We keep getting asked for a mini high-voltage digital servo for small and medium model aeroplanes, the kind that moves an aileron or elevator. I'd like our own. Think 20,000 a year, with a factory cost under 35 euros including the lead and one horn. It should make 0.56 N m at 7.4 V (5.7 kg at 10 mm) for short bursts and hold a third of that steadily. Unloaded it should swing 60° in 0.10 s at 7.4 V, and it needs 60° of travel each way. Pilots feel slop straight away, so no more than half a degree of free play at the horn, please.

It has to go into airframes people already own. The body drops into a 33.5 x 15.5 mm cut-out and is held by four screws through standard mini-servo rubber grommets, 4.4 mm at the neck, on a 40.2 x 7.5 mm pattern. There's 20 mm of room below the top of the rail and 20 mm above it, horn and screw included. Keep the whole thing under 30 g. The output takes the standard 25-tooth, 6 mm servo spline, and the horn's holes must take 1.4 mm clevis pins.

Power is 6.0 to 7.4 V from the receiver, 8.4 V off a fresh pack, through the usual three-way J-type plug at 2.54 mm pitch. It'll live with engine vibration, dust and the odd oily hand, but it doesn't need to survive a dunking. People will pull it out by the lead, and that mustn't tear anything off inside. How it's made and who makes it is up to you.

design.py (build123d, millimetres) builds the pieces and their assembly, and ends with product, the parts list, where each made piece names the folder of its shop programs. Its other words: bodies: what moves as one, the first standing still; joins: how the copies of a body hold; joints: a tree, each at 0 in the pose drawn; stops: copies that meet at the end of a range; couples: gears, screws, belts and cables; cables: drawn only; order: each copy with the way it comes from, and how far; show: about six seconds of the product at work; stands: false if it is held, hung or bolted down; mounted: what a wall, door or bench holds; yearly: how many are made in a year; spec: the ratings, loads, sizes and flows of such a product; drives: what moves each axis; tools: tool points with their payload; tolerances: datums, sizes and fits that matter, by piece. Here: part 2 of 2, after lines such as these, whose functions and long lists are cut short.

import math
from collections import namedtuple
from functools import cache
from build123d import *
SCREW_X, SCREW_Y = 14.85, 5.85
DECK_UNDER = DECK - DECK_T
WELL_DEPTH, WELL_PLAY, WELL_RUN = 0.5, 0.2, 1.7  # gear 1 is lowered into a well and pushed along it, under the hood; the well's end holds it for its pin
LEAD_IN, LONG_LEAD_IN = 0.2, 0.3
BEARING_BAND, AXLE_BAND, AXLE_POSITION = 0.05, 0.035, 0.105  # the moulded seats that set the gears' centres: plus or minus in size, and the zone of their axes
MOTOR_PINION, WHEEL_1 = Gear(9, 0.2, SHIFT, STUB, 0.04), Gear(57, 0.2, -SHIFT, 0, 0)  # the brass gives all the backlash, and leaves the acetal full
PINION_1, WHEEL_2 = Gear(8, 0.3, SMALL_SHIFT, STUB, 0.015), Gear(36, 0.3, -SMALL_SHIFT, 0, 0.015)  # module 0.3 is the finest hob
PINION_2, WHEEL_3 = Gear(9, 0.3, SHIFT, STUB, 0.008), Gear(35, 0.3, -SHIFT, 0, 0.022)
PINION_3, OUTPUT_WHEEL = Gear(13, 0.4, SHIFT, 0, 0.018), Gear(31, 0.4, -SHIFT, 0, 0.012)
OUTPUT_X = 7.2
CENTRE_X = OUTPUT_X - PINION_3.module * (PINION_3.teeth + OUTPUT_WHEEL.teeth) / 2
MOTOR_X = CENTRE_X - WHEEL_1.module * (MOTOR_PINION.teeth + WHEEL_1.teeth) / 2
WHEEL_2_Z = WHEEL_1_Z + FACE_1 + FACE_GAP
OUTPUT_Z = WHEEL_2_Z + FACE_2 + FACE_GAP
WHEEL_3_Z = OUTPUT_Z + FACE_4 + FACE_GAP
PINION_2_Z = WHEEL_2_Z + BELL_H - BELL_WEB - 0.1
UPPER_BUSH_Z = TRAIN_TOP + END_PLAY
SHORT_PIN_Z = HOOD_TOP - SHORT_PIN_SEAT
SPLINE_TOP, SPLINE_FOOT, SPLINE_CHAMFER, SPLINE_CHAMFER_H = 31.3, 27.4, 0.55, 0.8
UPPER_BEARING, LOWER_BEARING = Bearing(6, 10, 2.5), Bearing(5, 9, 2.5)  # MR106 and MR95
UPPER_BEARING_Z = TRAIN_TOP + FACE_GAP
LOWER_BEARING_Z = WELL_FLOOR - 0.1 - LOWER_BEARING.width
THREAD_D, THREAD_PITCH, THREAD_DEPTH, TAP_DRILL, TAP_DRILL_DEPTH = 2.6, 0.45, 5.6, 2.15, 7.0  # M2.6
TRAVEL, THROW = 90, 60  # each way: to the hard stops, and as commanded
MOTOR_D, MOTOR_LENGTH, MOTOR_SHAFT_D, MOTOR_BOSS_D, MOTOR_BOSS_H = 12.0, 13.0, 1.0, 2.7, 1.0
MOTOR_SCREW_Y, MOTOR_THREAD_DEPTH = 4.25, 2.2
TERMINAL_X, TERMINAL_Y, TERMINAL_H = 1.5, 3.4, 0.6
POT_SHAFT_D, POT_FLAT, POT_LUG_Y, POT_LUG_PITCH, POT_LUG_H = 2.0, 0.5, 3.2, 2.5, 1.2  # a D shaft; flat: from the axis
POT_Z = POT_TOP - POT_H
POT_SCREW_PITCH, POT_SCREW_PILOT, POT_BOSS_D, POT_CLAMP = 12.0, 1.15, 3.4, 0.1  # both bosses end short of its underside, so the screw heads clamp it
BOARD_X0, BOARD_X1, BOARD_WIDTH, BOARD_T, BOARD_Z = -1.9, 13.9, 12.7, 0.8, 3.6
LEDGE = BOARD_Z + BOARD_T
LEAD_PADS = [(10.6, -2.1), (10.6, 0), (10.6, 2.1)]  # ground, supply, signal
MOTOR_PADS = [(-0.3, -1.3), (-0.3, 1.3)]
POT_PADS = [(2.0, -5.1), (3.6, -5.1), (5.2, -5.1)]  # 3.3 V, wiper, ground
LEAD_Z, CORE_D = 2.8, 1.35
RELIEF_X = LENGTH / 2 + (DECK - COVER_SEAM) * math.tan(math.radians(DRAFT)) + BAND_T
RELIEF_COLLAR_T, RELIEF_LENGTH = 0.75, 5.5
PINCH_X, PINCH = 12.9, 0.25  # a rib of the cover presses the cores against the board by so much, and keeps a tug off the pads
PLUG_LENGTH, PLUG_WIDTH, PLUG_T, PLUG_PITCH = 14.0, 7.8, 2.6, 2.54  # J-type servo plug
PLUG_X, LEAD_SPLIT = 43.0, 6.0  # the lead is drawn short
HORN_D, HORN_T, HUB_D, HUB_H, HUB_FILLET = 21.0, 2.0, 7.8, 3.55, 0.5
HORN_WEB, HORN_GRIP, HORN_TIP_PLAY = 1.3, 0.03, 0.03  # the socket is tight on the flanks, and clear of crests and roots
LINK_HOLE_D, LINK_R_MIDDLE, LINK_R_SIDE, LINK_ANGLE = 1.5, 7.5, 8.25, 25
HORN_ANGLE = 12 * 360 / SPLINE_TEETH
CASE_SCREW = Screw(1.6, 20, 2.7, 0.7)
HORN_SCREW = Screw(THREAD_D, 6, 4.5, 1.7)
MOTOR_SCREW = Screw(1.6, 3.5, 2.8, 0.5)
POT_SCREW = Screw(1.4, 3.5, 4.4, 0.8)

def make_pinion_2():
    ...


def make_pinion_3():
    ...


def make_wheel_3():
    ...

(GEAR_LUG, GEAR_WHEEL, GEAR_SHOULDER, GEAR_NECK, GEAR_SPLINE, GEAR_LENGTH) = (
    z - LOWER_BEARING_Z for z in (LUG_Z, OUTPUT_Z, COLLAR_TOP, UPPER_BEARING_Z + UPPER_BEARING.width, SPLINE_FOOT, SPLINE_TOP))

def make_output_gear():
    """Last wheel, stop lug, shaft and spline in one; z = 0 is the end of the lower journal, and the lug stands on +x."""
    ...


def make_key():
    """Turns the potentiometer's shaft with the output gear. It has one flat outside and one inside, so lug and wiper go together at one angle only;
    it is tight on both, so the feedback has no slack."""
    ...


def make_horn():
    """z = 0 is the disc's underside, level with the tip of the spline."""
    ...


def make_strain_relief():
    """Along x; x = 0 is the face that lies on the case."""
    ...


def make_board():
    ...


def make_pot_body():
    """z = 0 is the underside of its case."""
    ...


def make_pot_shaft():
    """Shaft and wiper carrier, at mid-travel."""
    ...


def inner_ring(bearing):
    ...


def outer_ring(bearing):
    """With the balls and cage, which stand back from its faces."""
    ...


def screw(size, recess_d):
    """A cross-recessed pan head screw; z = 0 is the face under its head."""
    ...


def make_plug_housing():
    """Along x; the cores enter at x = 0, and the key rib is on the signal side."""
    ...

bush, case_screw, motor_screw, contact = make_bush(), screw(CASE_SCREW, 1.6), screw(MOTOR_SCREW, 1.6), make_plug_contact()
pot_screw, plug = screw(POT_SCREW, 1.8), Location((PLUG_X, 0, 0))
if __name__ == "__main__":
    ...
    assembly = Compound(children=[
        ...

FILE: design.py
        Location((MOTOR_X, 0, PINION_2_Z)) * make_pinion_2(),  # Pinion 2-1
        Location((CENTRE_X, 0, WHEEL_3_Z)) * make_wheel_3(),  # Wheel 3-1
        Location((CENTRE_X, 0, OUTPUT_Z)) * make_pinion_3(),  # Pinion 3-1
        Location((OUTPUT_X, 0, LOWER_BEARING_Z)) * make_output_gear(),  # Output gear-1
        Location((OUTPUT_X, 0, UPPER_BEARING_Z)) * inner_ring(UPPER_BEARING),  # Upper bearing inner-1
        Location((OUTPUT_X, 0, UPPER_BEARING_Z)) * outer_ring(UPPER_BEARING),  # Upper bearing outer-1
        Location((OUTPUT_X, 0, LOWER_BEARING_Z)) * inner_ring(LOWER_BEARING),  # Lower bearing inner-1
        Location((OUTPUT_X, 0, LOWER_BEARING_Z)) * outer_ring(LOWER_BEARING),  # Lower bearing outer-1
        Location((OUTPUT_X, 0, LOWER_BEARING_Z)) * make_key(),  # Potentiometer key-1
        Location((OUTPUT_X, 0, POT_Z)) * make_pot_body(),  # Potentiometer body-1
        Location((OUTPUT_X, 0, POT_Z)) * make_pot_shaft(),  # Potentiometer shaft-1
        *[Location((OUTPUT_X + side * POT_SCREW_PITCH / 2, 0, POT_Z), (180, 0, 0)) * pot_screw for side in (-1, 1)],  # Potentiometer screw
        Location((0, 0, BOARD_Z)) * make_board(),  # Control board-1
        Location((RELIEF_X, 0, LEAD_Z)) * make_strain_relief(),  # Strain relief-1
        plug * make_plug_housing(),  # Plug housing-1
        *[plug * Location((2, k * PLUG_PITCH, PLUG_T / 2)) * contact for k in (-1, 0, 1)],  # Plug contact
        Location((OUTPUT_X, 0, SPLINE_TOP), HORN_ANGLE) * make_horn(),  # Horn-1
        Location((OUTPUT_X, 0, SPLINE_TOP + HORN_WEB), HORN_ANGLE) * screw(HORN_SCREW, 3.3),  # Horn screw-1
    ])

UP, DOWN, EAST, SOUTH = [0, 0, 1], [0, 0, -1], [1, 0, 0], [0, -1, 0]
CASE_BLACK = "#2b2d31 plastic"
MOTOR = "coreless DC motor 12 x 13, 7.4 V, 40500 rpm, 3.7 mN m and 2.35 A at stall, shaft end 0.8 knurled"
POT = "servo potentiometer 9 mm, 5 kohm, 210 degrees, D shaft"
LINK_PULL = [math.cos(math.radians(HORN_ANGLE)), math.sin(math.radians(HORN_ANGLE)), 0]
LINK_AT = [OUTPUT_X + LINK_R_MIDDLE * LINK_PULL[1], -LINK_R_MIDDLE * LINK_PULL[0], SPLINE_TOP + HORN_T / 2]
TORQUE = 0.56
PLUG = "J-type servo plug, 3 crimp contacts at 2.54, keyed, 3 A"


def male(size, pitch):
    return [{"male": True, "d": size.d, "pitch": pitch, "from": [0, 0, 0], "to": [0, 0, -size.length]}]


def bought_screw(name, size, pitch, grams, finish="blackened steel"):
    return {"bought": name, "material": "steel", "finish": finish, "grams": grams, "threads": male(size, pitch)}


def bought_ring(name, grams):
    return {"bought": name, "material": "bearing steel 100Cr6", "finish": "steel", "grams": grams}


def bearing_seat(foot):
    return {"at": [OUTPUT_X, 0, foot + 2 * LONG_LEAD_IN], "size": [-BEARING_BAND, BEARING_BAND]}


def axle_seat(x, foot):
    return {"at": [x, 0, foot + 2 * LONG_LEAD_IN], "size": [-AXLE_BAND, AXLE_BAND], "position": AXLE_POSITION}


def hinge(name, x, z, **more):
    return {"name": name, "type": "hinge", "on": "case", "moves": name, "at": [x, 0, z], "axis": UP, **more}


def mesh(follows, drive, small, large, between):
    return {"follows": follows, "drive": drive, "ratio": -large.teeth / small.teeth, "between": between}


def cable(d, finish, *way):
    return {"d": d, "finish": finish, "through": [["case", list(point), list(direction)] for point, direction in way]}


def lead_core(k, finish):
    """One core of the lead, from its pad through the strain relief to its contact in the plug."""
    y, (pad_x, pad_y) = k * CORE_D, LEAD_PADS[k + 1]
    way = [(pad_x, pad_y, BOARD_Z - CORE_D / 2), (PINCH_X, y, BOARD_Z - (CORE_D - PINCH) / 2), (SCREW_X, y, LEAD_Z), (RELIEF_X + RELIEF_LENGTH, y, LEAD_Z),
           (PLUG_X - LEAD_SPLIT, y, PLUG_T / 2), (PLUG_X, k * PLUG_PITCH, PLUG_T / 2), (PLUG_X + 2, k * PLUG_PITCH, PLUG_T / 2)]
    return cable(CORE_D, finish, *[(point, EAST) for point in way])


def motor_wire(side, finish):
    pad_x, pad_y = MOTOR_PADS[side > 0]
    z = DECK_UNDER - MOTOR_LENGTH - TERMINAL_H + 0.3
    return cable(0.6, finish, ((MOTOR_X + TERMINAL_X + 0.15, side * TERMINAL_Y, z), EAST), ((pad_x - 2.1, pad_y + side * 0.4, z), (1, -side * 0.3, 0)), ((pad_x, pad_y, BOARD_Z), UP))


def pot_wire(k, finish):
    """From its lug across under the potentiometer, which gives the board slack to be soldered."""
    (pad_x, pad_y), z = POT_PADS[k + 1], POT_Z - POT_LUG_H + 0.3
    return cable(0.6, finish, ((OUTPUT_X + k * POT_LUG_PITCH, POT_LUG_Y - 0.15, z), SOUTH), ((pad_x + 1, pad_y / 2, z - 0.4), (-0.5, -1, 0)), ((pad_x, pad_y, LEDGE), DOWN))


product = {
    "name": "Mini high-voltage digital servo",
    "yearly": 20000,
    "pieces": {
        "Top case": {"folder": "top_case", "material": "PA6-GF30", "finish": CASE_BLACK},
        "Middle case": {"folder": "middle_case", "material": "PA6-GF30", "finish": CASE_BLACK},
        "Bottom cover": {"folder": "bottom_cover", "material": "PA6-GF30", "finish": CASE_BLACK},
        "Label": {"folder": "label", "material": "PET", "finish": "black plastic"},
        "Pin bush": {"folder": "pin_bush", "material": "brass C360", "finish": "brass"},
        "Long pin": {"folder": "long_pin", "material": "bearing steel 100Cr6", "finish": "steel"},
        "Short pin": {"folder": "short_pin", "material": "bearing steel 100Cr6", "finish": "steel"},
        "Motor pinion": {"folder": "motor_pinion", "material": "brass C360", "finish": "brass"},
        "Wheel 1": {"folder": "wheel_1", "material": "acetal (POM)", "finish": "white plastic"},
        "Pinion 1": {"folder": "pinion_1", "material": "alloy steel 42CrMo4", "finish": "steel"},
        "Wheel 2": {"folder": "wheel_2", "material": "brass C360", "finish": "brass"},
        "Pinion 2": {"folder": "pinion_2", "material": "alloy steel 42CrMo4", "finish": "steel"},
        "Wheel 3": {"folder": "wheel_3", "material": "alloy steel 42CrMo4", "finish": "steel"},
        "Pinion 3": {"folder": "pinion_3", "material": "alloy steel 42CrMo4", "finish": "steel"},
        "Output gear": {"folder": "output_gear", "material": "aluminium 7075-T6", "finish": "#4d4434 anodised aluminium",
                        "threads": [{"male": False, "d": THREAD_D, "pitch": THREAD_PITCH, "from": [0, 0, GEAR_LENGTH], "to": [0, 0, GEAR_LENGTH - THREAD_DEPTH]}]},
        "Potentiometer key": {"folder": "potentiometer_key", "material": "PA6", "finish": "white plastic"},
        "Control board": {"folder": "control_board", "material": "FR4", "finish": "green plastic"},
        "Strain relief": {"folder": "strain_relief", "material": "TPE", "finish": "black rubber"},
        "Horn": {"folder": "horn", "material": "PA6", "finish": "#242426 plastic"},
        "Motor stator": {"bought": MOTOR, "material": "steel", "finish": "nickel", "grams": 6.5,
                         "threads": [{"male": False, "d": MOTOR_SCREW.d, "pitch": 0.35, "from": [0, y, 0], "to": [0, y, -MOTOR_THREAD_DEPTH]}
                                     for y in (-MOTOR_SCREW_Y, MOTOR_SCREW_Y)]},
        "Motor rotor": {"bought": MOTOR, "material": "copper", "finish": "copper", "grams": 1.0},
        "Potentiometer body": {"bought": POT, "material": "PBT-GF30", "finish": "dark grey plastic", "grams": 0.6},
        "Potentiometer shaft": {"bought": POT, "material": "brass", "finish": "brass", "grams": 0.35},
        "Upper bearing inner": bought_ring("ball bearing MR106, 6 x 10 x 2.5", 0.2),
        "Upper bearing outer": bought_ring("ball bearing MR106, 6 x 10 x 2.5", 0.4),
        "Lower bearing inner": bought_ring("ball bearing MR95, 5 x 9 x 2.5", 0.17),
        "Lower bearing outer": bought_ring("ball bearing MR95, 5 x 9 x 2.5", 0.35),
        "Case screw": bought_screw("miniature pan head tapping screw 1.6 x 20, cross recess", CASE_SCREW, -0.5, 0.3),
        "Motor screw": bought_screw("miniature pan head screw JCIS 10-70 type 2 M1.6 x 3.5, cross recess, with locking patch", MOTOR_SCREW, 0.35, 0.07, "zinc steel"),
        "Potentiometer screw": bought_screw("wide head tapping screw 1.4 x 3.5, cross recess", POT_SCREW, -0.45, 0.12, "zinc steel"),
        "Horn screw": bought_screw("pan head screw JIS B1111 M2.6 x 6, cross recess, with locking patch", HORN_SCREW, THREAD_PITCH, 0.37),
        "Plug housing": {"bought": PLUG, "material": "PA6", "finish": "black plastic", "grams": 0.25},
        "Plug contact": {"bought": PLUG, "material": "phosphor bronze", "finish": "gold", "grams": 0.08},
    },
    "bodies": {
        "case": ["Middle case-1"],
        "output": ["Output gear-1", "Upper bearing inner-1", "Lower bearing inner-1", "Potentiometer key-1", "Potentiometer shaft-1", "Horn-1", "Horn screw-1"],
        "gear 3": ["Pinion 3-1", "Wheel 3-1"],
        "gear 2": ["Pinion 2-1", "Wheel 2-1"],
        "gear 1": ["Pinion 1-1", "Wheel 1-1"],
        "rotor": ["Motor rotor-1", "Motor pinion-1"],
    },
    "joins": [
        ["Pin bush-1", "Middle case-1", "press"], ["Pin bush-2", "Top case-1", "press"], ["Pin bush-3", "Top case-1", "press"],
        ["Motor pinion-1", "Motor rotor-1", "press"],
        ["Wheel 1-1", "Pinion 1-1", "press"], ["Wheel 2-1", "Pinion 2-1", "press"], ["Wheel 3-1", "Pinion 3-1", "press"],
        ["Short pin-1", "Middle case-1", "press"],
        ["Potentiometer key-1", "Output gear-1", "press"], ["Horn-1", "Output gear-1", "press"],
        ["Lower bearing outer-1", "Middle case-1", "press"], ["Upper bearing outer-1", "Top case-1", "press"],
        ["Label-1", "Top case-1", "glue"],  # self-adhesive
    ],
    "joints": [
        hinge("output", OUTPUT_X, UPPER_BEARING_Z, range=[-TRAVEL, TRAVEL]),  # from stop to stop; the controller keeps to THROW
        hinge("gear 3", CENTRE_X, WHEEL_3_Z), hinge("gear 2", MOTOR_X, WHEEL_3_Z), hinge("gear 1", CENTRE_X, WHEEL_2_Z),
        hinge("rotor", MOTOR_X, DECK_UNDER),
    ],
    "stops": [{"joint": "output", "at": end, "between": ["Output gear-1", "Middle case-1"]} for end in (-TRAVEL, TRAVEL)],
    "couples": [
        mesh("gear 3", "output", PINION_3, OUTPUT_WHEEL, ["Pinion 3-1", "Output gear-1"]),
        mesh("gear 2", "gear 3", PINION_2, WHEEL_3, ["Pinion 2-1", "Wheel 3-1"]),
        mesh("gear 1", "gear 2", PINION_1, WHEEL_2, ["Pinion 1-1", "Wheel 2-1"]),
        mesh("rotor", "gear 1", MOTOR_PINION, WHEEL_1, ["Motor pinion-1", "Wheel 1-1"]),
    ],
    # 0.10 s for 60 degrees, unloaded, is 600 degrees a second.
    # after a second at stall the controller folds the current back to a third, which the winding bears for long
    "drives": [{"joint": "output", "by": ["Motor stator-1", "Motor rotor-1"], "rated": TORQUE, "peak": TORQUE, "speed": 600, "brake": False}],
    # The load is a pushrod's level pull, 5.7 kg at 10 mm, and no weight that rides on the horn
    "tools": [{"on": "Horn-1", "payload_kg": 5.7, "at": LINK_AT}],
    # Supply rail: 6.0 to 7.4 V from the receiver (8.4 V from full cells), 2.6 A at stall on full cells, by the red and black cores to J1.
    # Logic rail: 3.3 V, 10 mA, from regulator U2, for controller U1 and the potentiometer.
    # Command: pulse or serial bus, by the white core and R1 to U1.
    # Motor: 5 A bridge Q1 to Q4 and gate driver U3, with brake and dead time, by two wires from J2; shunt R4 gives U1 its current.
    # Potentiometer: three wires from RV1, its wiper through R2 to U1's converter.
    # There is no holding brake, fuse or stop button: cutting the supply stops the motor. The controller's program is not part of this design.
    "cables": [
        lead_core(-1, "black plastic"), lead_core(0, "red plastic"), lead_core(1, "white plastic"),
        motor_wire(-1, "blue plastic"), motor_wire(1, "red plastic"),
        pot_wire(-1, "red plastic"), pot_wire(0, "yellow plastic"), pot_wire(1, "black plastic"),
    ],
    # The gears are greased as they go in. The relief is threaded on the lead, and all wires are soldered, before the board is seated
    "order": [
        {"put": ["Middle case-1"]},
        {"put": ["Pin bush-1"], "from": UP, "travel": 8},
        {"put": ["Lower bearing inner-1", "Lower bearing outer-1"], "from": UP, "travel": 9},
        {"put": ["Short pin-1"], "from": UP, "travel": 6},
        {"group": "gear 1", "steps": [{"put": ["Pinion 1-1"]}, {"put": ["Wheel 1-1"], "from": DOWN, "travel": 4}]},
        {"put": ["@gear 1"], "path": [[WELL_RUN, 0, 0], [0, 0, 12]]},
        {"put": ["Long pin-1"], "from": UP, "travel": 12},
        {"group": "motor", "steps": [{"put": ["Motor stator-1", "Motor rotor-1"]}, {"put": ["Motor pinion-1"], "from": UP, "travel": 4}]},
        {"put": ["@motor"], "from": DOWN, "travel": 20},
        {"put": ["Motor screw-1", "Motor screw-2"], "from": UP, "travel": 12},
        {"put": ["Potentiometer body-1", "Potentiometer shaft-1"], "from": DOWN, "travel": 25},
        {"put": ["Potentiometer screw-1", "Potentiometer screw-2"], "from": DOWN, "travel": 16},
        {"group": "gear 2", "steps": [{"put": ["Wheel 2-1"]}, {"put": ["Pinion 2-1"], "from": UP, "travel": 4}]},
        {"put": ["@gear 2"], "from": UP, "travel": 10},
        {"group": "output", "steps": [{"put": ["Output gear-1"]}, {"put": ["Potentiometer key-1"], "from": DOWN, "travel": 5}]},
        {"put": ["@output"], "from": UP, "travel": 14},
        {"group": "gear 3", "steps": [{"put": ["Pinion 3-1"]}, {"put": ["Wheel 3-1"], "from": UP, "travel": 4}]},
        {"put": ["@gear 3"], "from": UP, "travel": 14},
        {"group": "top", "steps": [
            {"put": ["Top case-1"]},
            {"put": ["Pin bush-2", "Pin bush-3"], "from": DOWN, "travel": 10},
            {"put": ["Upper bearing inner-1", "Upper bearing outer-1"], "from": DOWN, "travel": 12}]},
        {"put": ["@top"], "from": UP, "travel": 17},
        {"put": ["Control board-1"], "from": DOWN, "travel": 8},
        {"put": ["Strain relief-1"], "from": DOWN, "travel": 8},
        {"put": ["Plug housing-1", "Plug contact-1", "Plug contact-2", "Plug contact-3"], "from": UP, "travel": 8},
        {"put": ["Bottom cover-1"], "from": DOWN, "travel": 8},
        {"put": [f"Case screw-{k}" for k in (1, 2, 3, 4)], "from": DOWN, "travel": 23},
        {"put": ["Label-1"], "from": UP, "travel": 6},
        {"put": ["Horn-1"], "from": UP, "travel": 6},
        {"put": ["Horn screw-1"], "from": UP, "travel": 9},
    ],
    "show": [
        {"move": {"output": THROW}, "seconds": 1.0}, {"move": {"output": -THROW}, "seconds": 1.6}, {"move": {"output": 20}, "seconds": 0.8},
        {"move": {"output": THROW}, "seconds": 0.6}, {"move": {"output": -THROW}, "seconds": 1.2}, {"move": {"output": 0}, "seconds": 0.8},
    ],
    "tolerances": {
        "Middle case": {"features": [bearing_seat(LOWER_BEARING_Z), axle_seat(CENTRE_X, DECK_UNDER), axle_seat(MOTOR_X, SHORT_PIN_Z), axle_seat(MOTOR_X, DECK_UNDER)]},
        "Top case": {"features": [bearing_seat(UPPER_BEARING_Z), axle_seat(CENTRE_X, UPPER_BUSH_Z), axle_seat(MOTOR_X, UPPER_BUSH_Z)]},
    },
    "stands": False,
    "mounted": ["Top case-1"],
    "spec": {"grams": 27, "volts": 7.4, "loads": [
        {"joint": "output", "newton_metres": TORQUE},
        {"on": "Horn-1", "newtons": round(1000 * TORQUE / LINK_R_MIDDLE), "way": LINK_PULL, "at": LINK_AT}]},
}
